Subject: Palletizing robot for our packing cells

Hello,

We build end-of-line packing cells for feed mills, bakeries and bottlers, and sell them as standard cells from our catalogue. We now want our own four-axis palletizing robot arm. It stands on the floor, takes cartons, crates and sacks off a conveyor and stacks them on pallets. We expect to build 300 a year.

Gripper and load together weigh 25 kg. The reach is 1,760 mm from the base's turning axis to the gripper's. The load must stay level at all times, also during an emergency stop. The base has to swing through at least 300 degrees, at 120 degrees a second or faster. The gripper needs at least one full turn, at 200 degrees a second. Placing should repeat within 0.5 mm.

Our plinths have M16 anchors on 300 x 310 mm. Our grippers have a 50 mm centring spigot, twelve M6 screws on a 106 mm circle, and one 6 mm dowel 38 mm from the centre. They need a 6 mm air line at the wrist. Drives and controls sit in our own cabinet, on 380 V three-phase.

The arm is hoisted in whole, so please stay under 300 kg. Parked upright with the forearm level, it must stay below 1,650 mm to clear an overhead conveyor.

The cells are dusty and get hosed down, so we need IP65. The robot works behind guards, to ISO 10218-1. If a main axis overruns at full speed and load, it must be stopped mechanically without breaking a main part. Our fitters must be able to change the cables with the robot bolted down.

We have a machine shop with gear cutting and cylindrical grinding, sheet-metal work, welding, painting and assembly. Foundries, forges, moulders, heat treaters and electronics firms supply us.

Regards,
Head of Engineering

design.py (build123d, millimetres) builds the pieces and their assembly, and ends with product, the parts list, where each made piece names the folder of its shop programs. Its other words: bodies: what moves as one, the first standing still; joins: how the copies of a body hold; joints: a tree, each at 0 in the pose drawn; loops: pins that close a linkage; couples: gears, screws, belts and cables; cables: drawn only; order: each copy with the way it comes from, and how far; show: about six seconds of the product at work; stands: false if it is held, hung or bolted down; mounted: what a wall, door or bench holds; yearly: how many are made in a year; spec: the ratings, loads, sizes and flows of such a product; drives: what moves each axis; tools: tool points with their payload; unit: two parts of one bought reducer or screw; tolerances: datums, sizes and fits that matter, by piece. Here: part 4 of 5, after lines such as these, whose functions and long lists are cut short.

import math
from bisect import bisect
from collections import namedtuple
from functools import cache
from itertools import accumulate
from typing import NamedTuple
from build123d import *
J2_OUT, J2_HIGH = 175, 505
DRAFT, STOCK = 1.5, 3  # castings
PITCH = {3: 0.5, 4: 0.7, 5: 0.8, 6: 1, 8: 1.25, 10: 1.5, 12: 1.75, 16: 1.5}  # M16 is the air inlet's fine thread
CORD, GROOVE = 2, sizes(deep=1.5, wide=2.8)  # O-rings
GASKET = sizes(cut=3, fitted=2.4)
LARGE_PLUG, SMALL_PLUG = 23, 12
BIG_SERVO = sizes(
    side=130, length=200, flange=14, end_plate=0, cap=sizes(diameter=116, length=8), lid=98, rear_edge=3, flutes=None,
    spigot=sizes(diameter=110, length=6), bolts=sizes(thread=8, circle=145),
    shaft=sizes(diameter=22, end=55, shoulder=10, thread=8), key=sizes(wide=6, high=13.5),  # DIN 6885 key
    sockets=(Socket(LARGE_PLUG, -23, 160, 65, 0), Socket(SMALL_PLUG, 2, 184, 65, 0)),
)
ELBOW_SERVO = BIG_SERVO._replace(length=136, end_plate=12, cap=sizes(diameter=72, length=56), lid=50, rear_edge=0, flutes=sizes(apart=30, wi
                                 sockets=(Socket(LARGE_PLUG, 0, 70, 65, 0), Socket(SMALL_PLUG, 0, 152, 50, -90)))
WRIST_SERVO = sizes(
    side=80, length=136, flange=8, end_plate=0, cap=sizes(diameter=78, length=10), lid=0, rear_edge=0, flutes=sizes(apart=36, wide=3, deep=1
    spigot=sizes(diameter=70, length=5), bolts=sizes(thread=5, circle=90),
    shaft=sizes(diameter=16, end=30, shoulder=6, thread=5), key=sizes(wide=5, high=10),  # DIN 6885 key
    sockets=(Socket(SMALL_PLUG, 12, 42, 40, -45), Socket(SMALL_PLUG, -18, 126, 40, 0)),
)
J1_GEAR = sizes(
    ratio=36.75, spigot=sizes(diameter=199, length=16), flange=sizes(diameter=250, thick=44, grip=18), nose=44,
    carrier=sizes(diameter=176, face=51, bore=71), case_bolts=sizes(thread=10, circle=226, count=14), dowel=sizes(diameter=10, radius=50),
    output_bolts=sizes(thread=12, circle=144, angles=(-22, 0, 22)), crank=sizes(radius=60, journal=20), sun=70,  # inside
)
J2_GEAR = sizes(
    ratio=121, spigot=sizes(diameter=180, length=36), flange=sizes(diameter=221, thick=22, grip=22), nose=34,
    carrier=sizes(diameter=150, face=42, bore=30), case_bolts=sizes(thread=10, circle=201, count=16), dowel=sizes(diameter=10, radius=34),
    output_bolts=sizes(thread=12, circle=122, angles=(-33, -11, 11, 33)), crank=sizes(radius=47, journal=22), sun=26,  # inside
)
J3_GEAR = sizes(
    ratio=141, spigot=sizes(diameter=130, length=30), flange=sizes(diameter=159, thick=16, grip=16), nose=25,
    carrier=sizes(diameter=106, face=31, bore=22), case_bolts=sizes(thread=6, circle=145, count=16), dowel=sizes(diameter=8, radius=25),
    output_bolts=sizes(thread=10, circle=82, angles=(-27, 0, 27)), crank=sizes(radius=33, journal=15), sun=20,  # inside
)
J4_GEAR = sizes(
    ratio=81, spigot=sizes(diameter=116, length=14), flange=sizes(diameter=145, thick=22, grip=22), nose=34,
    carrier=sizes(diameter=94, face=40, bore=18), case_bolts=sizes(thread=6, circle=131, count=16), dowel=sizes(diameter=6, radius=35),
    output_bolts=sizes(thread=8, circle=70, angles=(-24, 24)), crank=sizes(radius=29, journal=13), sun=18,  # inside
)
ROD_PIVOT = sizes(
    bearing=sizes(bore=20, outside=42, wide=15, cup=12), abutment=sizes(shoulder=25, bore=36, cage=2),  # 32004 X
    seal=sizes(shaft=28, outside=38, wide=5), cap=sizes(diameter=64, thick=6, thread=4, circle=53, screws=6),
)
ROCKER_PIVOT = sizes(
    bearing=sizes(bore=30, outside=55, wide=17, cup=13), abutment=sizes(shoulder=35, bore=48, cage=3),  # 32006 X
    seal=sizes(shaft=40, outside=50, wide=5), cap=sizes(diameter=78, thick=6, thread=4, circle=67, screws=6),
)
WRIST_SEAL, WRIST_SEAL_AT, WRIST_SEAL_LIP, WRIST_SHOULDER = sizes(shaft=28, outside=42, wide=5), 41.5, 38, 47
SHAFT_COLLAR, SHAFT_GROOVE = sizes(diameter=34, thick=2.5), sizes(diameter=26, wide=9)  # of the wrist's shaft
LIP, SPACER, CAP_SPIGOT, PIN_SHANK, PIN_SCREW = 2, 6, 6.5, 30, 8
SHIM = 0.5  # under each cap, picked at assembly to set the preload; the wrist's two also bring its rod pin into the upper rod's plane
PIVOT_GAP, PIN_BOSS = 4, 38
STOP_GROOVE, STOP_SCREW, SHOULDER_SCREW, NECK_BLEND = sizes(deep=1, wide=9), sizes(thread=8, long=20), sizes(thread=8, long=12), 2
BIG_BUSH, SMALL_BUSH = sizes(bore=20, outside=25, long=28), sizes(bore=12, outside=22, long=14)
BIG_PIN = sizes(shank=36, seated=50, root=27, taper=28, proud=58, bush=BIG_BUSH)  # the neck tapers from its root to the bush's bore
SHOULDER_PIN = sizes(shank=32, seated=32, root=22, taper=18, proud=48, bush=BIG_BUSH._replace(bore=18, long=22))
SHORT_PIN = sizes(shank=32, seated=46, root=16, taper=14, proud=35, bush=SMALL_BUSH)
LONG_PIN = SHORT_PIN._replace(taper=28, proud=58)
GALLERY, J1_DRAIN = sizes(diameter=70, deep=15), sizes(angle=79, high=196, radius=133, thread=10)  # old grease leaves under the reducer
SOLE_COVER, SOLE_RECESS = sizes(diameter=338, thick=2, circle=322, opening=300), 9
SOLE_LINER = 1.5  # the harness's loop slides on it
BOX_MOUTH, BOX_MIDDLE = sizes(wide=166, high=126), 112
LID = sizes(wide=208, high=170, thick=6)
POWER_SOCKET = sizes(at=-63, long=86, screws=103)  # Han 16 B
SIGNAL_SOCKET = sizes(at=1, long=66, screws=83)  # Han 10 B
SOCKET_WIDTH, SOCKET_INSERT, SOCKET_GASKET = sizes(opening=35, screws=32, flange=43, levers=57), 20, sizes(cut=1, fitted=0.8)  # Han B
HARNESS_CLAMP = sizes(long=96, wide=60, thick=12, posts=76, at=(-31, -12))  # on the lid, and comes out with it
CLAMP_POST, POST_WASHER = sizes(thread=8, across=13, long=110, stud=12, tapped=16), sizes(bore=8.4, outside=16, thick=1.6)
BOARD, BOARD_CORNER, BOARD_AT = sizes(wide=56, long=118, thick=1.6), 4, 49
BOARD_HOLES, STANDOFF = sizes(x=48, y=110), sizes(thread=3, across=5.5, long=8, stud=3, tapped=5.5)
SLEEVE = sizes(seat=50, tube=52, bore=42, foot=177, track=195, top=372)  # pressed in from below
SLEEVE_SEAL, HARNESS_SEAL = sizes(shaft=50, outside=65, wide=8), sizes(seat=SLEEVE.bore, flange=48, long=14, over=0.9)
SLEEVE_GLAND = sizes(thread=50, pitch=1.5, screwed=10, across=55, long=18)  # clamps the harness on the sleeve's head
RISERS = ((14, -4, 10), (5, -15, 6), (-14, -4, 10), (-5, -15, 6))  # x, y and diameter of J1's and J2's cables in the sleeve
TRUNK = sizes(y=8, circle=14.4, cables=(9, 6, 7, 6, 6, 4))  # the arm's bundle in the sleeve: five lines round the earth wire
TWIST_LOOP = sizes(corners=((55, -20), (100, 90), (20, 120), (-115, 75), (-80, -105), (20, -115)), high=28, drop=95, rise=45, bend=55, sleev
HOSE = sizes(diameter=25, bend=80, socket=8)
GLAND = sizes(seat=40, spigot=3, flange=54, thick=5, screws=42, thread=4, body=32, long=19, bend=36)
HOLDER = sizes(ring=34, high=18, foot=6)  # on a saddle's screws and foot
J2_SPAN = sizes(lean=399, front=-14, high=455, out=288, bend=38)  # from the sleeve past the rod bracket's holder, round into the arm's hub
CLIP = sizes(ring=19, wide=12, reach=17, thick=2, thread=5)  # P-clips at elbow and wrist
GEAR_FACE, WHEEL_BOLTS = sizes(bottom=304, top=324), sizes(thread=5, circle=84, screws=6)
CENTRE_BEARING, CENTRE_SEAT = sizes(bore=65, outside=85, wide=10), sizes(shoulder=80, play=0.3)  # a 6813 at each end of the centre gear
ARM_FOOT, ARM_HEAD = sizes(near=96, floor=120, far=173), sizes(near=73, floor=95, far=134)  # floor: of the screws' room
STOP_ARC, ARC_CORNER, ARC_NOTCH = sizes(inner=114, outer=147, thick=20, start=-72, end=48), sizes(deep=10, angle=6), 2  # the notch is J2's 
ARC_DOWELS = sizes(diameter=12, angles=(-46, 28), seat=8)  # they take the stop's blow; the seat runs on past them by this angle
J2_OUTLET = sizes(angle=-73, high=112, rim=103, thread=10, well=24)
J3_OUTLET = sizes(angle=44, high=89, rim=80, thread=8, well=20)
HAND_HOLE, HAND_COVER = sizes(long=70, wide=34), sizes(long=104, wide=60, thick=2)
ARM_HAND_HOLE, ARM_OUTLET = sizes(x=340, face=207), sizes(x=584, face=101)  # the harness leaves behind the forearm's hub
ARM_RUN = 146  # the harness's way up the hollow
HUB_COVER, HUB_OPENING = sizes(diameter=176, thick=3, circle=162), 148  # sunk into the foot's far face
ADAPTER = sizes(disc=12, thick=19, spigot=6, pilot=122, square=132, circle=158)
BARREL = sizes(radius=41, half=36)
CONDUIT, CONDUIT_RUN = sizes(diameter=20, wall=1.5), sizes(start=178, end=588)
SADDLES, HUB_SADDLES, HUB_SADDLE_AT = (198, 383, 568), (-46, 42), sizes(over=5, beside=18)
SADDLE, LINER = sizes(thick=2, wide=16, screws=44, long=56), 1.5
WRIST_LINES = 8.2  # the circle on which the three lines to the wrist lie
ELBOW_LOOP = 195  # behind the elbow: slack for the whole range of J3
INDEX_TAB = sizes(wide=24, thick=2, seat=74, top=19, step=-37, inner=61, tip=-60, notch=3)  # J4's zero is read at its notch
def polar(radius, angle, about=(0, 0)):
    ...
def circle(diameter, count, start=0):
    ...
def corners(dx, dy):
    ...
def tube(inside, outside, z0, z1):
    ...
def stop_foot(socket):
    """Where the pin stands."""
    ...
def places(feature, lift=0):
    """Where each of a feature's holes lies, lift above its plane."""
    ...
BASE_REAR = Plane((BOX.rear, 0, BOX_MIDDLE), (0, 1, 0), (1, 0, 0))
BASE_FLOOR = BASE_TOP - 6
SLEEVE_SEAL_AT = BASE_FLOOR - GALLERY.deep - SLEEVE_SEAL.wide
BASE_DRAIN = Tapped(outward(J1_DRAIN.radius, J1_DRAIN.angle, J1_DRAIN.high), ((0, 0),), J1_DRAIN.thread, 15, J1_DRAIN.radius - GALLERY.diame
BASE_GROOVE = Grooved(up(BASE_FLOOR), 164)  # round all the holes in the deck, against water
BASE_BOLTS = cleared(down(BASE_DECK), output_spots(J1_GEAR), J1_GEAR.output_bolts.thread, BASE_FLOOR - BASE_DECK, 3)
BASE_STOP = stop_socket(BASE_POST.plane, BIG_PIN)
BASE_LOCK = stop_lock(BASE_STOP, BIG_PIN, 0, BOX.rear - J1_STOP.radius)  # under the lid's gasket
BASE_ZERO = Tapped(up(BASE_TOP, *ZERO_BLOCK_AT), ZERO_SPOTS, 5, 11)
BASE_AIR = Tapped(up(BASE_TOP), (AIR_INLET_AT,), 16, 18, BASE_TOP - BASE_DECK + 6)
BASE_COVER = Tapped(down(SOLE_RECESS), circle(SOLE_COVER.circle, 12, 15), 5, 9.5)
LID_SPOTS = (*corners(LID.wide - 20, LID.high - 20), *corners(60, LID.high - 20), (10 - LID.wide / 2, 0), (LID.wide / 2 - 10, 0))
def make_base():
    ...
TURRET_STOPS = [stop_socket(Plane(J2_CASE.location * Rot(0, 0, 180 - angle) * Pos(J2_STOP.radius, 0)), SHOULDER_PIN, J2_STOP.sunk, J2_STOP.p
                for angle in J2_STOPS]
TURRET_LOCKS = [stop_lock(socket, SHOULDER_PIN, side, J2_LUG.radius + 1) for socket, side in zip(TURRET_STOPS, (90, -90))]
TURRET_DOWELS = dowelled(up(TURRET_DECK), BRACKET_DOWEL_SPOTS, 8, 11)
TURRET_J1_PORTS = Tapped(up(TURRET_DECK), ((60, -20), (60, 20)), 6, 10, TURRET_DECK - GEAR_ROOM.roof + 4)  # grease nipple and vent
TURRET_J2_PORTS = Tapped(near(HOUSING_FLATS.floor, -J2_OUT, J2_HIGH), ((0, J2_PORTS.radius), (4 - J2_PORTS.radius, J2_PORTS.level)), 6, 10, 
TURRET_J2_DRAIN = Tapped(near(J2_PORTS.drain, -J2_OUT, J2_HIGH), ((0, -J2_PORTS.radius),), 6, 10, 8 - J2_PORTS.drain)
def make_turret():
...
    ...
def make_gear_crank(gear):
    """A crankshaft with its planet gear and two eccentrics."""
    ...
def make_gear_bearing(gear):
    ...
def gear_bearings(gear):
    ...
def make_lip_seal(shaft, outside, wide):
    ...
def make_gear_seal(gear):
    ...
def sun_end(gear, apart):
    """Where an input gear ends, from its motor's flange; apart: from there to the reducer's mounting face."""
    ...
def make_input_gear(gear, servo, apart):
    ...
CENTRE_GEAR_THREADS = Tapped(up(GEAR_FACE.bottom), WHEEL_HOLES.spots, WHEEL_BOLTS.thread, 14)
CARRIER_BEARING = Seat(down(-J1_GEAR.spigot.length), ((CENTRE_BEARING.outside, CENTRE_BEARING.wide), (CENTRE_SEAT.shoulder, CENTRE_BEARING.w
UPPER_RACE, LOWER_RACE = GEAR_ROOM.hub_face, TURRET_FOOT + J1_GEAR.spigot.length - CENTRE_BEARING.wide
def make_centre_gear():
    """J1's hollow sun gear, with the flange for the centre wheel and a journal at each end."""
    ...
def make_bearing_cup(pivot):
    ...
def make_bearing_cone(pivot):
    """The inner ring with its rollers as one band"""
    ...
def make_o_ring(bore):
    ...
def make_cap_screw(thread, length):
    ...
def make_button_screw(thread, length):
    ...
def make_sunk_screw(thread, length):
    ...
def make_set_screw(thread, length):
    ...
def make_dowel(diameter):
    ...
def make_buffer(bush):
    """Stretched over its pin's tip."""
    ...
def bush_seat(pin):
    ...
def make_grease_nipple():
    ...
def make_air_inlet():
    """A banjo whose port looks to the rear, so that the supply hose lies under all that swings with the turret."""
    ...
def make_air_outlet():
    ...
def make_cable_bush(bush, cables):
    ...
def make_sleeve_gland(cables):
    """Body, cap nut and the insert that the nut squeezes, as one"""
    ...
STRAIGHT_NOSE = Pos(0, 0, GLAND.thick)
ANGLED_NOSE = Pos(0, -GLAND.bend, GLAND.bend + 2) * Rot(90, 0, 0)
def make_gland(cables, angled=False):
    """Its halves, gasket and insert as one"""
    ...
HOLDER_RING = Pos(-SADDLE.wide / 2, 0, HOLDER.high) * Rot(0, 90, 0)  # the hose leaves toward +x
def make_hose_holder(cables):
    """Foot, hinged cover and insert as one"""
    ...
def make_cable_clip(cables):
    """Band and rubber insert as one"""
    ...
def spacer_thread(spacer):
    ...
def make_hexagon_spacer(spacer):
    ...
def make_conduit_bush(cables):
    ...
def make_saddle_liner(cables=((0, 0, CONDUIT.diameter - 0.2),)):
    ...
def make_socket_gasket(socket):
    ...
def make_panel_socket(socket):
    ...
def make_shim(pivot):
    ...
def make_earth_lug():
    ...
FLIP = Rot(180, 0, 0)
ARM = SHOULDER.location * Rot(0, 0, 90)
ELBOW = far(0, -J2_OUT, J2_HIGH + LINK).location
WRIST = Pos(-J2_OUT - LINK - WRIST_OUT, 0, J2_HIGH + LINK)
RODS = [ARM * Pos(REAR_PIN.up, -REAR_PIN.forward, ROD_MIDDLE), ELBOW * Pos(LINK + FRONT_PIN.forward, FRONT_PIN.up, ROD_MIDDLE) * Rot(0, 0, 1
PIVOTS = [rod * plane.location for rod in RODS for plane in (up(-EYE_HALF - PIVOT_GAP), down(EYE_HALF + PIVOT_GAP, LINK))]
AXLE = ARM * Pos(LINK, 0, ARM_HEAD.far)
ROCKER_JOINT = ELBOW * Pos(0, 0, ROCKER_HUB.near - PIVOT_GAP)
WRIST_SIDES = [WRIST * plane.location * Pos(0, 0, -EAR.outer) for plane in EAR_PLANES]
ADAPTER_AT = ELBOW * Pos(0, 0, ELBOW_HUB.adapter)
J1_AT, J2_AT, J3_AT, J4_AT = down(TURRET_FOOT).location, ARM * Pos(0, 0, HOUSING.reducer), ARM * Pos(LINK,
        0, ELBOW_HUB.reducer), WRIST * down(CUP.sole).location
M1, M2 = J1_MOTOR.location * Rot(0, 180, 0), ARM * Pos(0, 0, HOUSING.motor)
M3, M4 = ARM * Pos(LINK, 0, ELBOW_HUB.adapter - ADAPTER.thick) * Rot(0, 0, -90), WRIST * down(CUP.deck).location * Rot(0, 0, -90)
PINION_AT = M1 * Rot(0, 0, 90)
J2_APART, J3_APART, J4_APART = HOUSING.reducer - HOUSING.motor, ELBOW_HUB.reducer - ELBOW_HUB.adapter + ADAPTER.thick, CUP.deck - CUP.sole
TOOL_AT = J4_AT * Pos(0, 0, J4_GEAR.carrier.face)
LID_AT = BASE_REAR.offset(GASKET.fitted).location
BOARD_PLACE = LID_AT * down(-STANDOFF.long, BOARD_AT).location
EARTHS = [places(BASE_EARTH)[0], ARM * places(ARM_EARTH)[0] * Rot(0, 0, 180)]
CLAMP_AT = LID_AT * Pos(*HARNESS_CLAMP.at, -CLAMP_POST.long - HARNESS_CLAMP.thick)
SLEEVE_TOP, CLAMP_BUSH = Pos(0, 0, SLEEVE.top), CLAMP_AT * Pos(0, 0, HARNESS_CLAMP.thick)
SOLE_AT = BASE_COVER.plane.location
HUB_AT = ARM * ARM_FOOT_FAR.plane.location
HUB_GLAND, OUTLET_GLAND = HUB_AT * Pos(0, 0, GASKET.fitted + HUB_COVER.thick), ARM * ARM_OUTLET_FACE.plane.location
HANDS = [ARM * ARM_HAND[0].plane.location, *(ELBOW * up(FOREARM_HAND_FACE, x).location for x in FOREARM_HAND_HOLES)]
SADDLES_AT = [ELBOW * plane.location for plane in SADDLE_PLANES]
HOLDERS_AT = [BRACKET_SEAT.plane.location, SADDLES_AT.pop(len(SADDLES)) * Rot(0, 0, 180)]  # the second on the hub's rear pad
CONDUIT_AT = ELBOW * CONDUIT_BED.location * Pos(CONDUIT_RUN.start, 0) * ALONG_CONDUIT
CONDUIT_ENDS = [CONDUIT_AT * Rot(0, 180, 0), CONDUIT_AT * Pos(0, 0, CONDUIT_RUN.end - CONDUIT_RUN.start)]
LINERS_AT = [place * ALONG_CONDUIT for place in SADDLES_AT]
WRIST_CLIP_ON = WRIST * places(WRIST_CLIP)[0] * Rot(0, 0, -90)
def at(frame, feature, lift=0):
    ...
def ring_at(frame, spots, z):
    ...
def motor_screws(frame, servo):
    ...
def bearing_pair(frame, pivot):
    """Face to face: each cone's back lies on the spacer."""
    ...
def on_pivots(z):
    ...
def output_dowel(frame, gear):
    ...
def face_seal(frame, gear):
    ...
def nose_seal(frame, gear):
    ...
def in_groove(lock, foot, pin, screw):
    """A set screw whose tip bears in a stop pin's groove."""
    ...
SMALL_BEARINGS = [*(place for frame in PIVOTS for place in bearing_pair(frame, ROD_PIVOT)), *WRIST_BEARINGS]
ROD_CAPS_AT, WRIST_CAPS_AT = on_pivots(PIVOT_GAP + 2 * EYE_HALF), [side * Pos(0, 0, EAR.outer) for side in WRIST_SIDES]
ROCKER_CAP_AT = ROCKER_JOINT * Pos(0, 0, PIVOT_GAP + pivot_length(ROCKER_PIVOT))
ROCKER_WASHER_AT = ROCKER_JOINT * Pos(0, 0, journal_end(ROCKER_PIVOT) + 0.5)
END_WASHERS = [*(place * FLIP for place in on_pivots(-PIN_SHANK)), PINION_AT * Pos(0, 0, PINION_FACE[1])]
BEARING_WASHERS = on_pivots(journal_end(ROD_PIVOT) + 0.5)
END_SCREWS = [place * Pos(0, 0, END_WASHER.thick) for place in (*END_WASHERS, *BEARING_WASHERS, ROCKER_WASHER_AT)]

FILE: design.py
PORTS = [at(Pos(), TURRET_J1_PORTS), at(Pos(), TURRET_J2_PORTS), [at(ELBOW, port)[0] for port in FOREARM_PORTS], at(WRIST, WRIST_PORT) + at(TOOL_AT, TOOL_DRAIN)]
J1_PLUGS, J2_PLUGS, J3_PLUGS, J4_PLUGS = (
    [frame * plane.location * Rot(0, 0, socket.turn) for socket, plane in zip(servo.sockets, socket_planes(servo))]
    for frame, servo in ((M1, BIG_SERVO), (M2, BIG_SERVO), (M3, ELBOW_SERVO), (M4, WRIST_SERVO)))
AIR_OUTLET_AT = at(WRIST, WRIST_AIR)[0]
SADDLE_SCREWS = [place for saddle in SADDLES_AT for place in ring_at(saddle, SADDLE_SPOTS, SADDLE.thick)]
BASE_PIN, SHOULDER_PINS, ELBOW_PINS = stop_foot(BASE_STOP), [stop_foot(socket) for socket in TURRET_STOPS], [ELBOW * stop_foot(socket) for socket in FOREARM_STOPS]
STOP_LOCKS, SHOULDER_LOCKS = [BASE_LOCK.plane.location] + [ELBOW * lock.plane.location for lock in FOREARM_LOCKS], [lock.plane.location for lock in TURRET_LOCKS]
STOP_SCREWS = [in_groove(lock, foot, pin, STOP_SCREW) for lock, foot, pin in zip(STOP_LOCKS, [BASE_PIN, *ELBOW_PINS], [BIG_PIN] + 3 * [SHORT_PIN])]
SHOULDER_SCREWS = [in_groove(lock, foot, SHOULDER_PIN, SHOULDER_SCREW) for lock, foot in zip(SHOULDER_LOCKS, SHOULDER_PINS)]
OUTLET_PLUGS = [at(ARM, drain, -3 - STOCK)[0] for drain in ARM_DRAINS]


def spigot_ring(diameter):
    return round(diameter - 2 * GROOVE.deep)


# ---- The harness's trunk ----
# A way is a list of (body, corner, bend)
def on(body, *points, bend=0):
    return [(body, Vector(point), bend) for point in points]


def strand(trunk, x, y):
    """One cable of a bundle, at (x, y) across the trunk's first run."""
    runs = [(b - a).normalized() for (_, a, _), (_, b, _) in zip(trunk, trunk[1:])]
    aside = Plane((0, 0, 0), (0, 1, 0), runs[0]).from_local_coords((x, y, 0))
    corners = []
    for (body, point, bend), before, after in zip(trunk, runs[:1] + runs, runs + runs[-1:]):
        if bend:
            bend -= aside.dot((after - before * after.dot(before)).normalized())
        aside -= before * (aside.dot(before + after) / before.dot(before + after))
        corners.append((body, point + aside, bend))
    return corners


def passing(frame, ways, diameters):
    """Where each way passes through a bush, in the bush's frame."""
    found = []
    for corners, diameter in zip(ways, diameters):
        local = [Plane(frame).to_local_coords(point) for _, point, _ in corners]
        x, y, _ = min((a + (b - a) * (a.Z / (a.Z - b.Z)) for a, b in zip(local, local[1:]) if a.Z * b.Z < 0), key=abs)
        found.append((x, y, diameter))
    return found


# All ten lines, from the sleeve's top down, round the base's room and through the clamp.
TRUNK_SPOTS = (*circle(TRUNK.circle, len(TRUNK.cables) - 1), (0, 0))
SLEEVE_LINES = (*RISERS, *((-y, TRUNK.y + x, diameter) for (x, y), diameter in zip(TRUNK_SPOTS, TRUNK.cables)))
CLAMP_HIGH, GLAND_TOP = BOX_MIDDLE + HARNESS_CLAMP.at[1], SLEEVE.top + SLEEVE_GLAND.long
LOOP_CORNERS = ((0, 0, TWIST_LOOP.drop), *((x, y, TWIST_LOOP.high) for x, y in TWIST_LOOP.corners), (TWIST_LOOP.rise, HARNESS_CLAMP.at[0], CLAMP_HIGH))
BASE_LOOP = on("base", *LOOP_CORNERS, bend=TWIST_LOOP.bend)
BASE_TRUNK = on("turret", (0, 0, SLEEVE.top), (0, 0, SLEEVE.top - 26)) + BASE_LOOP + on("base", (CLAMP_BUSH * Pos(0, 0, 24)).position)
BASE_STRANDS = [strand(BASE_TRUNK, y, x)[:0:-1] for x, y, _ in SLEEVE_LINES]
# Up from the sleeve and through the bracket's holder; round into the lower arm on J2's axis, and out under the elbow; up behind it to the forearm's holder.
# Each is a list of ways, between which the harness is free.
OUTLET_HIGH, LOOP_BACK = J2_HIGH + ARM_OUTLET.x, ELBOW_LOOP - J2_OUT
HUB_NOSE, OUTLET_NOSE, HOLDER_RINGS = HUB_GLAND * STRAIGHT_NOSE, OUTLET_GLAND * ANGLED_NOSE, [place * HOLDER_RING for place in HOLDERS_AT]
LOOP_SIDE = OUTLET_NOSE.position.Y


def along(body, frame, *heights):
    return on(body, *((frame * Pos(0, 0, z)).position for z in heights))


SPAN_CORNERS = on("turret", (J2_SPAN.front, J2_SPAN.out, J2_SPAN.high), (-J2_OUT, J2_SPAN.out, J2_HIGH), bend=HOSE.bend)
SPAN_MIDDLE = on("turret", (SPAN_CORNERS[0][1] + SPAN_CORNERS[1][1]) / 2)
LOOP_FOOT = on("lower arm", (LOOP_BACK, LOOP_SIDE, OUTLET_HIGH), bend=HOSE.bend) + on("lower arm", (LOOP_BACK, LOOP_SIDE, OUTLET_HIGH + HOSE.bend + 2))
LOOP_HEAD = along("forearm", HOLDER_RINGS[1], LOOP_BACK - HOLDER_RINGS[1].position.X)
TRUNK_WAYS = (
    on("turret", (0, TRUNK.y, SLEEVE.top)) + on("turret", (0, TRUNK.y, J2_SPAN.lean), (J2_SPAN.front, TRUNK.y, J2_SPAN.high), bend=J2_SPAN.bend)
    + SPAN_CORNERS[:1] + SPAN_MIDDLE,
    SPAN_CORNERS[1:],
    along("lower arm", HUB_NOSE, GLAND.long + 2)
    + on("lower arm", (-J2_OUT, ARM_RUN, J2_HIGH), (-J2_OUT, ARM_RUN, OUTLET_HIGH), (-J2_OUT, LOOP_SIDE, OUTLET_HIGH), bend=GLAND.bend) + LOOP_FOOT,
    LOOP_HEAD,
    along("forearm", HOLDER_RINGS[1], SADDLE.wide + 2, -2),
)


def trunk_strand(x, y):
    """One line's three ways: on the turret, in the lower arm and through the forearm's holder."""
    corners, ends = strand(sum(TRUNK_WAYS, []), x, y), [0, *accumulate(map(len, TRUNK_WAYS))]
    return [corners[start:end] for start, end in zip(ends[::2], ends[1::2])]


TURRET_STRANDS, ARM_STRANDS, HOLDER_STRANDS = zip(*(trunk_strand(*spot) for spot in TRUNK_SPOTS))
# The wrist's three lines are gripped in the hub's saddle and at both ends of the conduit, and again in the clip on the wrist.
BED, OVER, BESIDE = ELBOW * CONDUIT_BED.location * Pos(0, 0, CONDUIT.diameter / 2 + LINER), *HUB_SADDLE_AT
FOREARM_TRUNK = on("forearm", *((BED * Pos(point)).position for point in ((HUB_SADDLES[1] - 12, -BESIDE, OVER), (HUB_SADDLES[1] + 30, -BESIDE, OVER),
                                                                          (CONDUIT_RUN.start - 25, 0, 0), (CONDUIT_RUN.end + 8, 0, 0))))
FOREARM_STRANDS, WRIST_CABLES = [strand(FOREARM_TRUNK, x, -y) for x, y in circle(WRIST_LINES, 3)], TRUNK.cables[2:5]
WRIST_CLIP_HOLES = tuple((*polar(WRIST_LINES / 2, angle), diameter) for angle, diameter in zip((60, 180, -60), WRIST_CABLES))

# Screws: standard, thread, length and finish. The reducers' are of class 12.9. All but the covers' and the earth screws are set with thread locker,
# and the faces that the reducers and the rocker's axle are bolted to get liquid flange sealant.
DARK, BRIGHT = "blackened steel", "zinc steel"
SCREWS = {
    "J1 case screw": ("ISO4762", 10, 35, DARK), "J1 output screw": ("ISO4762", 12, 40, DARK), "Wheel screw": ("ISO4762", 5, 25, DARK),
    "J2 case screw": ("ISO4762", 10, 40, BRIGHT), "J2 output screw": ("ISO4762", 12, 40, DARK), "J2 input screw": ("ISO4762", 8, 55, DARK),
    "J3 case screw": ("ISO4762", 6, 35, DARK), "J3 output screw": ("ISO4762", 10, 35, DARK), "J3 input screw": ("ISO4762", 8, 35, DARK),
    "J4 case screw": ("ISO4762", 6, 40, DARK), "J4 output screw": ("ISO4762", 8, 25, DARK), "J4 input screw": ("ISO4762", 5, 25, DARK),
    "Motor screw": ("ISO4762", 8, 30, BRIGHT), "Wrist motor screw": ("ISO4762", 5, 20, DARK), "Adapter screw": ("ISO4762", 6, 20, DARK),
    "Bracket screw": ("ISO4762", 10, 35, DARK), "Arc screw": ("ISO4762", 8, 35, BRIGHT), "Axle screw": ("ISO4762", 8, 25, DARK),
    "Zero block screw": ("ISO4762", 5, 35, BRIGHT), "Rocker cap screw": ("ISO7380", 4, 12, BRIGHT), "Rod cap screw": ("ISO7380", 4, 12, BRIGHT),
    "Wrist cap screw": ("ISO4762", 4, 12, DARK), "Hub cover screw": ("ISO7380", 5, 12, BRIGHT), "Hand cover screw": ("ISO7380", 4, 10, BRIGHT),
    "Saddle screw": ("ISO7380", 5, 10, BRIGHT), "Lid screw": ("ISO4762", 5, 16, BRIGHT), "Socket screw": ("ISO4762", 4, 10, BRIGHT),
    "Board screw": ("ISO4762", 3, 6, BRIGHT), "Sole cover screw": ("ISO7380", 5, 12, BRIGHT), "Clamp screw": ("ISO4762", 8, 20, BRIGHT),
    "Earth screw": ("ISO4762", 5, 10, BRIGHT), "Clip screw": ("ISO7380", 5, 12, BRIGHT), "Index screw": ("ISO7380", 4, 10, BRIGHT),
    "Hub gland screw": ("ISO4762", 4, 10, BRIGHT), "Outlet gland screw": ("ISO4762", 4, 12, BRIGHT), "Holder screw": ("ISO4762", 5, 14, BRIGHT),
}


def screw(name):
    standard, thread, length, _ = SCREWS[name]
    return (make_cap_screw if standard == "ISO4762" else make_button_screw)(thread, length)


def copies(piece, places):
    return [place * piece for place in places]


if __name__ == "__main__":
    assembly = Compound(children=[
        Pos() * make_base(),  # Base-1
        Pos() * make_turret(),  # Turret-1
        Pos() * make_rod_bracket(),  # Rod bracket-1
        ARM * make_lower_arm(),  # Lower arm-1
        ELBOW * make_forearm(),  # Forearm-1
        ELBOW * make_rocker(),  # Rocker-1
        *copies(make_rod(), RODS),  # Rod
        WRIST * make_wrist_housing(),  # Wrist housing-1
        TOOL_AT * make_tool_flange(),  # Tool flange-1
        ADAPTER_AT * make_motor_adapter(),  # Motor adapter-1
        ARM * Pos(0, 0, ARM_FOOT.near - STOP_ARC.thick) * make_stop_arc(),  # Stop arc-1
        *copies(make_servo_case(BIG_SERVO), [M1, M2]),  # Large motor case
        *copies(make_servo_stator(BIG_SERVO), [M1, M2]),  # Large motor stator
        *copies(make_servo_winding(BIG_SERVO), [M1, M2]),  # Large motor winding
        *copies(make_servo_rotor(BIG_SERVO), [PINION_AT, M2]),  # Large motor rotor
        *copies(make_servo_bearing(BIG_SERVO), [frame * place for frame in [M1, M2] for place in servo_bearings(BIG_SERVO)]),  # Large motor bearing
        *copies(make_servo_brake(BIG_SERVO), [M1, M2]),  # Large motor brake
        *copies(make_servo_encoder(BIG_SERVO), [M1, M2]),  # Large motor encoder
        *copies(make_servo_case(ELBOW_SERVO), [M3]),  # Elbow motor case
        *copies(make_servo_stator(ELBOW_SERVO), [M3]),  # Elbow motor stator
        *copies(make_servo_winding(ELBOW_SERVO), [M3]),  # Elbow motor winding
        *copies(make_servo_rotor(ELBOW_SERVO), [M3]),  # Elbow motor rotor
        *copies(make_servo_bearing(ELBOW_SERVO), [frame * place for frame in [M3] for place in servo_bearings(ELBOW_SERVO)]),  # Elbow motor bearing
        *copies(make_servo_brake(ELBOW_SERVO), [M3]),  # Elbow motor brake
        *copies(make_servo_encoder(ELBOW_SERVO), [M3]),  # Elbow motor encoder
        *copies(make_servo_case(WRIST_SERVO), [M4]),  # Wrist motor case
        *copies(make_servo_stator(WRIST_SERVO), [M4]),  # Wrist motor stator
        *copies(make_servo_winding(WRIST_SERVO), [M4]),  # Wrist motor winding
        *copies(make_servo_rotor(WRIST_SERVO), [M4]),  # Wrist motor rotor
        *copies(make_servo_bearing(WRIST_SERVO), [frame * place for frame in [M4] for place in servo_bearings(WRIST_SERVO)]),  # Wrist motor bearing
        *copies(make_servo_brake(WRIST_SERVO), [M4]),  # Wrist motor brake
        *copies(make_servo_encoder(WRIST_SERVO), [M4]),  # Wrist motor encoder
        *copies(make_o_ring(spigot_ring(BIG_SERVO.spigot.diameter)), [frame * Pos(0, 0, BIG_SERVO.spigot.length / 2) for frame in (M1, M2, M3)]),  # Motor O-ring
        M4 * Pos(0, 0, WRIST_SERVO.spigot.length / 2) * make_o_ring(spigot_ring(WRIST_SERVO.spigot.diameter)),  # Wrist motor O-ring-1
        *copies(screw("Motor screw"), [place for frame in (M1, M2, M3) for place in motor_screws(frame, BIG_SERVO)]),  # Motor screw
        *copies(screw("Wrist motor screw"), motor_screws(M4, WRIST_SERVO)),  # Wrist motor screw
        *copies(make_plug(LARGE_PLUG), [J1_PLUGS[0], J2_PLUGS[0], J3_PLUGS[0]]),  # Motor plug
        *copies(make_plug(SMALL_PLUG), [J1_PLUGS[1], J2_PLUGS[1], J3_PLUGS[1], J4_PLUGS[1]]),  # Encoder plug
        J4_PLUGS[0] * make_plug(SMALL_PLUG),  # Wrist motor plug-1
        J1_AT * make_gear_case(J1_GEAR),  # J1 reducer case-1
        J1_AT * make_gear_carrier(J1_GEAR, CARRIER_BEARING),  # J1 reducer carrier-1
        *copies(make_gear_disc(J1_GEAR), [J1_AT * place for place in gear_discs(J1_GEAR)]),  # J1 reducer disc
        *copies(make_gear_crank(J1_GEAR), ring_at(J1_AT, crank_spots(J1_GEAR), 0)),  # J1 reducer crank
        *copies(make_gear_bearing(J1_GEAR), [J1_AT * place for place in gear_bearings(J1_GEAR)]),  # J1 reducer bearing
        nose_seal(J1_AT, J1_GEAR) * make_gear_seal(J1_GEAR),  # J1 reducer seal-1
        J1_AT * Pos(0, 0, -5) * make_o_ring(spigot_ring(J1_GEAR.spigot.diameter)),  # J1 case O-ring-1
        face_seal(J1_AT, J1_GEAR) * make_o_ring(face_ring(J1_GEAR)),  # J1 carrier O-ring-1
        output_dowel(J1_AT, J1_GEAR) * make_dowel(J1_GEAR.dowel.diameter),  # J1 dowel-1
        *copies(screw("J1 case screw"), at(J1_AT, case_bolts(J1_GEAR))),  # J1 case screw
        *copies(screw("J1 output screw"), at(Pos(), BASE_BOLTS)),  # J1 output screw
        Pos(0, 0, BASE_FLOOR - GROOVE.deep / 2) * make_o_ring(BASE_GROOVE.bore),  # Deck O-ring-1
        Pos() * make_centre_gear(),  # J1 centre gear-1
        Pos(0, 0, GEAR_FACE.bottom) * make_centre_wheel(),  # Centre wheel-1
        *copies(screw("Wheel screw"), at(Pos(0, 0, GEAR_FACE.bottom), WHEEL_HOLES)),  # Wheel screw
        Pos(0, 0, UPPER_RACE) * ball_race(*CENTRE_BEARING, outer=False),  # Centre bearing inner-1
        Pos(0, 0, UPPER_RACE) * ball_race(*CENTRE_BEARING, inner=False),  # Centre bearing outer-1
        Pos(0, 0, LOWER_RACE) * ball_race(*CENTRE_BEARING, outer=False),  # Carrier bearing inner-1
        Pos(0, 0, LOWER_RACE) * ball_race(*CENTRE_BEARING, inner=False),  # Carrier bearing outer-1
        PINION_AT * make_j1_pinion(),  # J1 pinion-1
        Pos() * make_cable_sleeve(),  # Cable sleeve-1
        Pos(0, 0, SLEEVE_SEAL_AT) * make_lip_seal(*SLEEVE_SEAL),  # Sleeve seal-1
        J2_AT * make_gear_case(J2_GEAR),  # J2 reducer case-1
        J2_AT * make_gear_carrier(J2_GEAR),  # J2 reducer carrier-1
        *copies(make_gear_disc(J2_GEAR), [J2_AT * place for place in gear_discs(J2_GEAR)]),  # J2 reducer disc
        *copies(make_gear_crank(J2_GEAR), ring_at(J2_AT, crank_spots(J2_GEAR), 0)),  # J2 reducer crank
        *copies(make_gear_bearing(J2_GEAR), [J2_AT * place for place in gear_bearings(J2_GEAR)]),  # J2 reducer bearing
        nose_seal(J2_AT, J2_GEAR) * make_gear_seal(J2_GEAR),  # J2 reducer seal-1
        J2_AT * Pos(0, 0, -5) * make_o_ring(spigot_ring(J2_GEAR.spigot.diameter)),  # J2 case O-ring-1
        face_seal(J2_AT, J2_GEAR) * make_o_ring(face_ring(J2_GEAR)),  # J2 carrier O-ring-1
        output_dowel(J2_AT, J2_GEAR) * make_dowel(J2_GEAR.dowel.diameter),  # J2 dowel-1
        *copies(screw("J2 case screw"), at(J2_AT, case_bolts(J2_GEAR))),  # J2 case screw
        *copies(screw("J2 output screw"), at(ARM, ARM_J2_BOLTS)),  # J2 output screw
        J3_AT * make_gear_case(J3_GEAR),  # J3 reducer case-1
        J3_AT * make_gear_carrier(J3_GEAR),  # J3 reducer carrier-1
        *copies(make_gear_disc(J3_GEAR), [J3_AT * place for place in gear_discs(J3_GEAR)]),  # J3 reducer disc
        *copies(make_gear_crank(J3_GEAR), ring_at(J3_AT, crank_spots(J3_GEAR), 0)),  # J3 reducer crank
        *copies(make_gear_bearing(J3_GEAR), [J3_AT * place for place in gear_bearings(J3_GEAR)]),  # J3 reducer bearing
        nose_seal(J3_AT, J3_GEAR) * make_gear_seal(J3_GEAR),  # J3 reducer seal-1
        J3_AT * Pos(0, 0, -5) * make_o_ring(spigot_ring(J3_GEAR.spigot.diameter)),  # J3 case O-ring-1
        face_seal(J3_AT, J3_GEAR) * make_o_ring(face_ring(J3_GEAR)),  # J3 carrier O-ring-1
        output_dowel(J3_AT, J3_GEAR) * make_dowel(J3_GEAR.dowel.diameter),  # J3 dowel-1
        *copies(screw("J3 case screw"), at(J3_AT, case_bolts(J3_GEAR))),  # J3 case screw
        *copies(screw("J3 output screw"), at(ARM, ARM_J3_BOLTS)),  # J3 output screw
        J4_AT * make_gear_case(J4_GEAR),  # J4 reducer case-1
        J4_AT * make_gear_carrier(J4_GEAR),  # J4 reducer carrier-1
        *copies(make_gear_disc(J4_GEAR), [J4_AT * place for place in gear_discs(J4_GEAR)]),  # J4 reducer disc
        *copies(make_gear_crank(J4_GEAR), ring_at(J4_AT, crank_spots(J4_GEAR), 0)),  # J4 reducer crank
        *copies(make_gear_bearing(J4_GEAR), [J4_AT * place for place in gear_bearings(J4_GEAR)]),  # J4 reducer bearing
        nose_seal(J4_AT, J4_GEAR) * make_gear_seal(J4_GEAR),  # J4 reducer seal-1
        J4_AT * Pos(0, 0, -5) * make_o_ring(spigot_ring(J4_GEAR.spigot.diameter)),  # J4 case O-ring-1
        face_seal(J4_AT, J4_GEAR) * make_o_ring(face_ring(J4_GEAR)),  # J4 carrier O-ring-1
        output_dowel(J4_AT, J4_GEAR) * make_dowel(J4_GEAR.dowel.diameter),  # J4 dowel-1
        *copies(screw("J4 case screw"), at(J4_AT, case_bolts(J4_GEAR))),  # J4 case screw
        *copies(screw("J4 output screw"), at(TOOL_AT, TOOL_BOLTS)),  # J4 output screw
        M2 * make_input_gear(J2_GEAR, BIG_SERVO, J2_APART),  # J2 input gear-1
        M2 * Pos(0, 0, sun_end(J2_GEAR, J2_APART)) * screw("J2 input screw"),  # J2 input screw-1
        M3 * make_input_gear(J3_GEAR, ELBOW_SERVO, J3_APART),  # J3 input gear-1
        M3 * Pos(0, 0, sun_end(J3_GEAR, J3_APART)) * screw("J3 input screw"),  # J3 input screw-1
        M4 * make_input_gear(J4_GEAR, WRIST_SERVO, J4_APART),  # J4 input gear-1
        M4 * Pos(0, 0, sun_end(J4_GEAR, J4_APART)) * screw("J4 input screw"),  # J4 input screw-1
        ADAPTER_AT * Pos(0, 0, sum(ADAPTER_GROOVE[1:]) / 2) * make_o_ring(spigot_ring(ADAPTER.pilot)),  # Adapter O-ring-1
        *copies(screw("Adapter screw"), at(ADAPTER_AT, ADAPTER_BOLTS)),  # Adapter screw
        *copies(make_grease_nipple(), [pair[0] for pair in PORTS]),  # Grease nipple
        *copies(make_set_screw(6, 6), [pair[1] * Pos(0, 0, -1) for pair in PORTS]),  # Drain plug
        at(Pos(), TURRET_J2_DRAIN, -1)[0] * make_set_screw(6, 6),  # Shoulder drain plug-1
        OUTLET_PLUGS[0] * make_set_screw(J2_OUTLET.thread, 10),  # J2 outlet plug-1
        OUTLET_PLUGS[1] * make_set_screw(J3_OUTLET.thread, 8),  # J3 outlet plug-1
        at(Pos(), BASE_DRAIN, -2)[0] * make_set_screw(J1_DRAIN.thread, 10),  # Base drain plug-1
        *copies(make_set_screw(6, 6), at(ELBOW, FOREARM_ACCESSORY, -0.5)),  # Thread plug
        *copies(screw("Bracket screw"), at(Pos(), BRACKET_BOLTS)),  # Bracket screw
        *copies(make_dowel(8), at(Pos(), TURRET_DOWELS, -8)),  # Bracket dowel
        *copies(screw("Arc screw"), at(ARM, ARM_ARC, STOP_ARC.thick)),  # Arc screw
        *copies(make_dowel(ARC_DOWELS.diameter), at(ARM, ARM_ARC_DOWELS, -ARC_DOWELS.diameter)),  # Arc dowel
        BASE_PIN * make_stop_pin(),  # Stop pin-1
        *copies(make_shoulder_stop_pin(), SHOULDER_PINS),  # Shoulder stop pin
        *copies(make_elbow_stop_pin(), ELBOW_PINS[:2]),  # Elbow stop pin
        ELBOW_PINS[2] * make_rod_stop_pin(),  # Rod stop pin-1
        *copies(make_set_screw(*STOP_SCREW), STOP_SCREWS),  # Stop screw
        *copies(make_set_screw(*SHOULDER_SCREW), SHOULDER_SCREWS),  # Shoulder stop screw
        BASE_PIN * Pos(0, 0, bush_seat(BIG_PIN)) * make_buffer(BIG_BUSH),  # J1 buffer-1
        *copies(make_buffer(SHOULDER_PIN.bush), [place * Pos(0, 0, bush_seat(SHOULDER_PIN)) for place in SHOULDER_PINS]),  # J2 buffer
        *copies(make_buffer(SMALL_BUSH), [place * Pos(0, 0, bush_seat(pin)) for place, pin in zip(ELBOW_PINS, (SHORT_PIN, SHORT_PIN, LONG_PIN))]),  # J3 buffer
        BASE_ZERO.plane.location * make_zero_block(),  # Zero block-1
        *copies(screw("Zero block screw"), at(BASE_ZERO.plane.location, ZERO_HOLES)),  # Zero block screw
        WRIST * make_index_tab(),  # Index tab-1
        *copies(screw("Index screw"), at(WRIST, WRIST_INDEX, INDEX_TAB.thick)),  # Index screw
        AXLE * make_rocker_axle(),  # Rocker axle-1
        *copies(screw("Axle screw"), at(AXLE, AXLE_BOLTS)),  # Axle screw
        ROCKER_JOINT * Pos(0, 0, PIVOT_GAP + LIP) * make_lip_seal(*ROCKER_PIVOT.seal),  # Rocker seal-1
        *copies(make_bearing_cup(ROCKER_PIVOT), bearing_pair(ROCKER_JOINT, ROCKER_PIVOT)),  # Rocker bearing cup
        *copies(make_bearing_cone(ROCKER_PIVOT), bearing_pair(ROCKER_JOINT, ROCKER_PIVOT)),  # Rocker bearing cone
        bearing_pair(ROCKER_JOINT, ROCKER_PIVOT)[1] * FLIP * make_rocker_spacer(),  # Rocker spacer-1
        ROCKER_WASHER_AT * make_rocker_washer(),  # Rocker washer-1
        ROCKER_CAP_AT * Pos(0, 0, -CAP_SPIGOT - SHIM) * make_shim(ROCKER_PIVOT),  # Rocker shim-1
        ROCKER_CAP_AT * make_rocker_cap(),  # Rocker cap-1
        ROCKER_CAP_AT * Pos(0, 0, CAP_RING) * make_o_ring(spigot_ring(ROCKER_PIVOT.bearing.outside)),  # Rocker cap O-ring-1
        *copies(screw("Rocker cap screw"), at(ROCKER_CAP_AT, cap_holes(ROCKER_PIVOT))),  # Rocker cap screw
        *copies(make_rod_pin(), PIVOTS),  # Rod pin
        *copies(make_lip_seal(*ROD_PIVOT.seal), on_pivots(PIVOT_GAP + LIP)),  # Rod seal
        *copies(make_bearing_cup(ROD_PIVOT), SMALL_BEARINGS),  # Pivot bearing cup
        *copies(make_bearing_cone(ROD_PIVOT), SMALL_BEARINGS),  # Pivot bearing cone
        *copies(make_pivot_spacer(), on_pivots(collar_length(ROD_PIVOT) + ROD_PIVOT.bearing.wide)),  # Pivot spacer
        *copies(make_end_washer(), END_WASHERS),  # End washer
        *copies(make_bearing_washer(), BEARING_WASHERS),  # Bearing washer
        *copies(make_sunk_screw(PIN_SCREW, 20), END_SCREWS),  # End screw
        *copies(make_shim(ROD_PIVOT), [place * Pos(0, 0, -CAP_SPIGOT - SHIM) for place in ROD_CAPS_AT + WRIST_CAPS_AT]),  # Pivot shim
        *copies(make_pivot_cap(), ROD_CAPS_AT + WRIST_CAPS_AT),  # Pivot cap
        *copies(make_o_ring(spigot_ring(ROD_PIVOT.bearing.outside)), [place * Pos(0, 0, CAP_RING) for place in ROD_CAPS_AT + WRIST_CAPS_AT]),  # Cap O-ring

        *copies(screw("Rod cap screw"), [place for cap in ROD_CAPS_AT for place in at(cap, cap_holes(ROD_PIVOT))]),  # Rod cap screw
        *copies(screw("Wrist cap screw"), [place for cap in WRIST_CAPS_AT for place in at(cap, cap_holes(ROD_PIVOT))]),  # Wrist cap screw
        WRIST_SIDES[0] * make_wrist_shaft(),  # Wrist shaft-1
        *copies(make_set_screw(8, 12), at(ELBOW, FOREARM_LOCK, SHAFT_GROOVE.diameter / 2 + 12 - BARREL.radius)),  # Shaft set screw
        *copies(make_lip_seal(*WRIST_SEAL), [side * Pos(0, 0, WRIST_SEAL_AT) for side in WRIST_SIDES]),  # Wrist seal
        HUB_AT * make_hub_gasket(),  # Hub gasket-1
        HUB_AT * Pos(0, 0, GASKET.fitted) * make_hub_cover(),  # Hub cover-1
        *copies(screw("Hub cover screw"), at(ARM, ARM_COVER, GASKET.fitted + HUB_COVER.thick)),  # Hub cover screw
        HUB_GLAND * make_gland(passing(HUB_NOSE, ARM_STRANDS, TRUNK.cables)),  # Hub gland-1
        OUTLET_GLAND * make_gland(passing(OUTLET_NOSE, ARM_STRANDS[:-1], TRUNK.cables), angled=True),  # Outlet gland-1
        *copies(screw("Hub gland screw"), ring_at(HUB_GLAND, GLAND_SPOTS, GLAND.thick)),  # Hub gland screw
        *copies(screw("Outlet gland screw"), ring_at(OUTLET_GLAND, GLAND_SPOTS, GLAND.thick)),  # Outlet gland screw
        HOLDERS_AT[0] * make_hose_holder(passing(HOLDER_RINGS[0], TURRET_STRANDS, TRUNK.cables)),  # Shoulder holder-1
        HOLDERS_AT[1] * make_hose_holder(passing(HOLDER_RINGS[1], HOLDER_STRANDS[:-1], TRUNK.cables)),  # Elbow holder-1
        *copies(screw("Holder screw"), [place for holder in HOLDERS_AT for place in ring_at(holder, SADDLE_SPOTS, HOLDER.foot)]),  # Holder screw
        *copies(make_hand_gasket(), HANDS),  # Hand gasket
        *copies(make_hand_cover(), [hand * Pos(0, 0, GASKET.fitted) for hand in HANDS]),  # Hand cover
        *copies(screw("Hand cover screw"), [place for hand in HANDS for place in ring_at(hand, HAND_SPOTS, GASKET.fitted + HAND_COVER.thick)]),  # Hand cover screw
        CONDUIT_AT * make_conduit(),  # Conduit-1
        *copies(make_conduit_bush(passing(CONDUIT_ENDS[1], FOREARM_STRANDS, WRIST_CABLES)), CONDUIT_ENDS),  # Conduit bush
        *copies(make_saddle(), SADDLES_AT),  # Saddle
        *copies(make_saddle_liner(), LINERS_AT[:3]),  # Saddle liner
        LINERS_AT[3] * make_saddle_liner(passing(LINERS_AT[3], FOREARM_STRANDS, WRIST_CABLES)),  # Harness liner-1
        *copies(screw("Saddle screw"), SADDLE_SCREWS),  # Saddle screw
        WRIST_CLIP_ON * make_cable_clip(WRIST_CLIP_HOLES),  # Wrist clip-1
        WRIST_CLIP_ON * Pos(0, 0, CLIP.thick) * screw("Clip screw"),  # Clip screw-1
        *copies(make_air_inlet(), at(Pos(), BASE_AIR)),  # Air inlet
        AIR_OUTLET_AT * make_air_outlet(),  # Air outlet-1
        SLEEVE_TOP * make_sleeve_gland(SLEEVE_LINES),  # Sleeve gland-1
        CLAMP_BUSH * make_cable_bush(HARNESS_SEAL, passing(CLAMP_BUSH, BASE_STRANDS, [line[2] for line in SLEEVE_LINES])),  # Clamp seal-1
        *copies(make_hexagon_spacer(CLAMP_POST), at(CLAMP_AT, CLAMP_THREADS)),  # Clamp post
        CLAMP_AT * make_harness_clamp(),  # Harness clamp-1
        *copies(tube(*POST_WASHER[:2], 0, POST_WASHER.thick), ring_at(LID_AT, POST_SPOTS, LID.thick)),  # Sealing washer
        *copies(screw("Clamp screw"), ring_at(LID_AT, POST_SPOTS, LID.thick + POST_WASHER.thick)),  # Clamp screw
        SOLE_AT * make_sole_gasket(),  # Sole gasket-1
        SOLE_AT * Pos(0, 0, GASKET.fitted) * make_sole_liner(),  # Sole liner-1
        SOLE_AT * Pos(0, 0, GASKET.fitted + SOLE_LINER) * make_sole_cover(),  # Sole cover-1
        *copies(screw("Sole cover screw"), at(Pos(), BASE_COVER, GASKET.fitted + SOLE_LINER + SOLE_COVER.thick)),  # Sole cover screw
        BASE_REAR.location * make_lid_gasket(),  # Lid gasket-1
        LID_AT * make_connector_lid(),  # Connector lid-1
        *copies(screw("Lid screw"), ring_at(LID_AT, LID_SPOTS, LID.thick)),  # Lid screw
        LID_AT * Pos(POWER_SOCKET.at, 0, LID.thick) * make_socket_gasket(POWER_SOCKET),  # Power socket gasket-1
        LID_AT * Pos(SIGNAL_SOCKET.at, 0, LID.thick) * make_socket_gasket(SIGNAL_SOCKET),  # Signal socket gasket-1
        LID_AT * Pos(POWER_SOCKET.at, 0, LID.thick + SOCKET_GASKET.fitted) * make_panel_socket(POWER_SOCKET),  # Power socket-1
        LID_AT * Pos(SIGNAL_SOCKET.at, 0, LID.thick + SOCKET_GASKET.fitted) * make_panel_socket(SIGNAL_SOCKET),  # Signal socket-1
        *copies(screw("Socket screw"), at(LID_AT, LID_THREADS, SOCKET_GASKET.fitted + 4)),  # Socket screw
        *copies(tube(5.3, 10, 0, 0.6), [place * Pos(0, 0, 1) for place in EARTHS]),  # Toothed washer
        *copies(make_earth_lug(), EARTHS),  # Earth lug
        *copies(screw("Earth screw"), [place * Pos(0, 0, 1.6) for place in EARTHS]),  # Earth screw
        *copies(make_hexagon_spacer(STANDOFF), at(LID_AT, LID_STANDOFFS)),  # Standoff
        BOARD_PLACE * make_battery_board(),  # Battery board-1
        *copies(screw("Board screw"), ring_at(BOARD_PLACE, corners(*BOARD_HOLES), BOARD.thick)),  # Board screw
    ])


# ---- The product ----
def n(piece, *numbers):
    return [f"{piece}-{k}" for k in numbers or (1,)]


def run(piece, count, block=0):
    """The copies of one block of count."""
    return n(piece, *range(block * count + 1, (block + 1) * count + 1))


def xyz(frame, *point):
    return [round(v, 3) for v in (frame * Pos(*point)).position]


def way(frame, *direction):
    return [round(v, 4) for v in (frame * Pos(*direction or (0, 0, 1))).position - frame.position]


def made(material, finish, *names):
    return {name: {"folder": name.lower().replace(" ", "_"), "material": material, "finish": finish} for name in names}


def bought(name, finish, material, grams, **more):
    return {"bought": name, "finish": finish, "material": material, "grams": round(grams, 1), **more}


def female(feature):
    return [{"male": False, "d": feature.thread, "pitch": PITCH[feature.thread], "from": xyz(place), "to": xyz(place, 0, 0, -feature.depth)}
            for place in places(feature)]


def stud(thread, length):
    return [{"male": True, "d": thread, "pitch": PITCH[thread], "from": [0, 0, 0], "to": [0, 0, -length]}]


def coupling(thread, male, frame=Pos()):
    foot, top = socket_levels(thread)
    return {"male": male, "d": thread, "pitch": 1, "from": xyz(frame, 0, 0, foot), "to": xyz(frame, 0, 0, top)}


def plug(name, finish, grams, thread):
    return bought(f"angled keyed plug M{thread}, {name}", finish, "zinc", grams, threads=[coupling(thread, False)])


def motor_pieces(name, rating, brake, servo, grams):
    title = f"AC servo motor {servo.side} mm, 380 V, {rating}, 24 V brake {brake} N m, 17-bit multi-turn encoder that also reports its thermal protector"
    sockets = [coupling(socket.thread, True, plane.location) for socket, plane in zip(servo.sockets, socket_planes(servo))]
    return {
        f"{name} case": bought(title, MOTOR_BLACK, "aluminium", 0.36 * grams, threads=sockets),
        f"{name} stator": bought(title, "steel", "steel", 0.21 * grams),
        f"{name} winding": bought(title, "copper", "copper", 0.125 * grams),
        f"{name} rotor": bought(title, "steel", "steel", 0.185 * grams, threads=female(rotor_thread(servo))),
        f"{name} bearing": bought(title, "steel", "steel", 0.01 * grams),
        f"{name} brake": bought(title, DARK, "steel", 0.095 * grams),
        f"{name} encoder": bought(title, "#c0281e plastic", "PBT-GF30", 0.005 * grams),
    }


def reducer_title(size, gear):
    return f"cycloidal reducer RV-{size}, ratio {gear.ratio}"


def reducer_pieces(axis, size, gear, grams, sun, **sun_words):
    title, name = reducer_title(size, gear), f"{axis} reducer"
    return {
        f"{name} case": bought(title, "#b4b6b2 steel", "steel", 0.36 * grams),
        f"{name} carrier": bought(title, "steel", "steel", 0.34 * grams, threads=female(output_threads(gear))),
        f"{name} disc": bought(title, "steel", "steel", 0.07 * grams),
        f"{name} crank": bought(title, "steel", "steel", 0.019 * grams),
        f"{name} bearing": bought(title, "steel", "steel", 0.034 * grams),
        f"{name} seal": bought(title, "black rubber", "rubber NBR", 0.002 * grams),
        f"{axis} {sun}": bought(title, "steel", "steel", 0.033 * grams, **sun_words),
        f"{axis} case O-ring": {"bought": f"ORING {spigot_ring(gear.spigot.diameter)}x{CORD}"},
        f"{axis} carrier O-ring": {"bought": f"ORING {face_ring(gear)}x{CORD}"},
        f"{axis} dowel": {"bought": f"ISO2338 {gear.dowel.diameter}x{2 * gear.dowel.diameter}"},
    }


def bearing_pieces(name, size, pivot, grams):
    title = f"tapered roller bearing {size}, {'x'.join(map(str, pivot.bearing[:3]))}"
    return {f"{name} cup": bought(title, "steel", "steel", 0.35 * grams), f"{name} cone": bought(title, "steel", "steel", 0.65 * grams)}


def lip_seal(sizes):
    return bought(f"shaft seal DIN 3760 A {'x'.join(map(str, sizes))} NBR", "black rubber", "rubber NBR", sizes[1] / 5)


def buffer(bush, finish, grams):
    return bought(f"polyurethane bush {'x'.join(map(str, bush))}, 95 Shore A", finish, "TPE", grams)


def taper_plug(thread, length, grams):
    return bought(f"taper screw plug M{thread}, with locking thread sealant", DARK, "steel", grams, threads=stud(thread, length))


def hexagon_spacer(spacer, grams):
    threads = stud(spacer.thread, spacer.stud) + female(spacer_thread(spacer))
    return bought(f"hexagon spacer M{spacer.thread}x{spacer.long}, male and female", BRIGHT, "steel", grams, threads=threads)


def shim(pivot, grams):
    return bought(f"bearing shim ring {pivot.abutment.bore}x{pivot.bearing.outside}x{SHIM}", "steel", "steel", grams)


ORANGE, BASE_BLACK, MOTOR_BLACK, GREY = "#f08a48 paint", "#3b3b39 paint", "#323232 paint", "#b4b6b2 anodised aluminium"
# The aluminium castings come from the foundry in temper T6, and the reducers' screws go three diameters into them.
PIECES = {
    **made("cast iron", BASE_BLACK, "Base"),
    **made("cast iron", ORANGE, "Rod bracket"),
    **made("ductile iron", ORANGE, "Turret", "Lower arm", "Rocker", "Rod"),  # the turret's is EN-GJS-400-15, for J2's stops
    **made("aluminium A356", ORANGE, "Forearm", "Wrist housing"),
    **made("aluminium 6061-T6", ORANGE, "Motor adapter"),
    **made("aluminium 6061-T6", GREY, "Pivot cap", "Rocker cap", "Zero block"),
    **made("alloy steel 42CrMo4", "steel", "Rod pin", "Wrist shaft", "Rocker axle"),
    **made("steel C45", BRIGHT, "Tool flange", "End washer", "Bearing washer", "Rocker washer"),
    **made("steel C45", "steel", "Pivot spacer", "Rocker spacer"),
    **made("case-hardening steel 16MnCr5", "steel", "J1 pinion", "Centre wheel"),
    **made("structural steel S355", BRIGHT, "Cable sleeve", "Stop pin", "Shoulder stop pin", "Elbow stop pin", "Rod stop pin"),
    **made("structural steel S355", "#2a2c2e paint", "Stop arc"),
    **made("mild steel S235", BASE_BLACK, "Connector lid", "Sole cover", "Harness clamp"),
    **made("mild steel S235", ORANGE, "Hub cover", "Hand cover", "Conduit"),
    **made("stainless steel 304", "stainless steel", "Saddle", "Index tab"),
    **made("rubber NBR", "black rubber", "Lid gasket", "Hub gasket", "Hand gasket", "Sole gasket"),
    **made("acetal (POM)", "white plastic", "Sole liner"),
    **made("FR4", "green", "Battery board"),
    **motor_pieces("Large motor", "3 kW, 11.5 N m at 2500 rpm, peak 30 N m, top speed 3000 rpm", 16, BIG_SERVO, 13500),
    **motor_pieces("Elbow motor", "1.5 kW, 4.8 N m at 3000 rpm, peak 14 N m", 8, ELBOW_SERVO, 8500),
    **motor_pieces("Wrist motor", "750 W, 2.4 N m at 3000 rpm, peak 7 N m", 3, WRIST_SERVO, 3400),
    **reducer_pieces("J1", "100C", J1_GEAR, 19500, "centre gear", threads=female(CENTRE_GEAR_THREADS)),
    **reducer_pieces("J2", "125N", J2_GEAR, 13900, "input gear"),
    **reducer_pieces("J3", "42N", J3_GEAR, 6300, "input gear"),
    **reducer_pieces("J4", "20E", J4_GEAR, 4700, "input gear"),
    **bearing_pieces("Pivot bearing", "32004", ROD_PIVOT, 98),
    **bearing_pieces("Rocker bearing", "32006", ROCKER_PIVOT, 170),
    "Centre bearing inner": bought("ball bearing 6813, 65x85x10", "steel", "steel", 45),
    "Centre bearing outer": bought("ball bearing 6813, 65x85x10", "steel", "steel", 85),
    "Carrier bearing inner": bought(reducer_title("100C", J1_GEAR), "steel", "steel", 45),
    "Carrier bearing outer": bought(reducer_title("100C", J1_GEAR), "steel", "steel", 85),
    "Sleeve seal": lip_seal(SLEEVE_SEAL), "Rod seal": lip_seal(ROD_PIVOT.seal), "Rocker seal": lip_seal(ROCKER_PIVOT.seal), "Wrist seal": lip_seal(WRIST_SEAL),
    "Motor O-ring": {"bought": f"ORING {spigot_ring(BIG_SERVO.spigot.diameter)}x{CORD}"},
    "Wrist motor O-ring": {"bought": f"ORING {spigot_ring(WRIST_SERVO.spigot.diameter)}x{CORD}"},
    "Adapter O-ring": {"bought": f"ORING {spigot_ring(ADAPTER.pilot)}x{CORD}"},
    "Deck O-ring": {"bought": f"ORING {BASE_GROOVE.bore}x{CORD}"},
    "Cap O-ring": {"bought": f"ORING {spigot_ring(ROD_PIVOT.bearing.outside)}x{CORD}"},
    "Rocker cap O-ring": {"bought": f"ORING {spigot_ring(ROCKER_PIVOT.bearing.outside)}x{CORD}"},
    "Pivot shim": shim(ROD_PIVOT, 1.4), "Rocker shim": shim(ROCKER_PIVOT, 2.2),
    "J1 buffer": buffer(BIG_BUSH, "black rubber", 6), "J2 buffer": buffer(SHOULDER_PIN.bush, "#d8dad6 plastic", 6.5),
    "J3 buffer": buffer(SMALL_BUSH, "#d8dad6 plastic", 4.5),
    "Arc dowel": bought(f"hardened dowel ISO 8734 {ARC_DOWELS.diameter}x{2 * ARC_DOWELS.diameter}", "steel", "steel", 21),
    "Motor plug": plug("630 V 30 A", "#3a3a3a paint", 150, LARGE_PLUG), "Wrist motor plug": plug("power coding, 630 V 8 A", "black plastic", 35, SMALL_PLUG),
    "Encoder plug": plug("signal coding, 30 V 2 A", "black plastic", 25, SMALL_PLUG),
    "Power socket": bought("panel socket Han-Modular 16 B, 400 V 40 A on 6 poles and 16 A on 16, motors and brakes", "grey paint", "aluminium", 320),
    "Signal socket": bought("panel socket Han 10 B, 42 poles, 250 V 10 A, encoders", "grey paint", "aluminium", 240),
    "Power socket gasket": bought("flange gasket Han 16 B", "black rubber", "rubber NBR", 2),
    "Signal socket gasket": bought("flange gasket Han 10 B", "black rubber", "rubber NBR", 2),
    "Earth lug": bought("ring terminal DIN 46234 5-2.5", "tin", "copper", 1.2),
    "Grease nipple": bought("grease nipple DIN 71412 A M6", "brass", "steel", 3, threads=stud(6, 6)),
    "Air inlet": bought("bulkhead banjo air fitting M16x1.5 with thread sealant, 8 mm hose outside, 6 mm inside, 10 bar", "black plastic", "aluminium", 110,
                        threads=stud(16, 14)),
    "Air outlet": bought("push-in elbow union for 6 mm hose, on a mounting stud M6", "black plastic", "brass", 12, threads=stud(6, 6)),
    "Hub gland": bought("split flange gland for 25 mm hose, with gasket and a strain-relief insert for six cables, IP66", "black plastic", "PA6-GF30", 40),
    "Outlet gland": bought("split 90 degree flange gland for 25 mm hose, with gasket and a strain-relief insert for five cables, IP66", "black plastic", "PA6-GF30", 60),
    "Shoulder holder": bought("hinged clamp for 25 mm hose, with a toggle lock and a strain-relief insert for six cables", "aluminium", "aluminium", 40),
    "Elbow holder": bought("hinged clamp for 25 mm hose, with a toggle lock and a strain-relief insert for five cables", "aluminium", "aluminium", 40),
    "Sleeve gland": bought("cable gland with female thread M50x1.5 and a slit strain-relief insert for ten cables, IP68", "black plastic", "PA6-GF30", 60,
                           threads=[{"male": False, "d": SLEEVE_GLAND.thread, "pitch": SLEEVE_GLAND.pitch, "from": [0, 0, -SLEEVE_GLAND.screwed], "to": [0, 0, 0]}]),
    "Clamp seal": bought("slit flanged strain relief, 42 mm, for ten cables", "black rubber", "rubber EPDM", 20),
    "Sealing washer": {"bought": f"NYLON M{CLAMP_POST.thread}"},
    "Clamp post": hexagon_spacer(CLAMP_POST, 124), "Standoff": hexagon_spacer(STANDOFF, 1.5),
    "Conduit bush": bought("slit end seal for 20 mm conduit, gripping three cables", "#f08a48 plastic", "rubber EPDM", 3),
    "Toothed washer": bought("toothed lock washer DIN 6797 A 5.3", BRIGHT, "steel", 0.2),
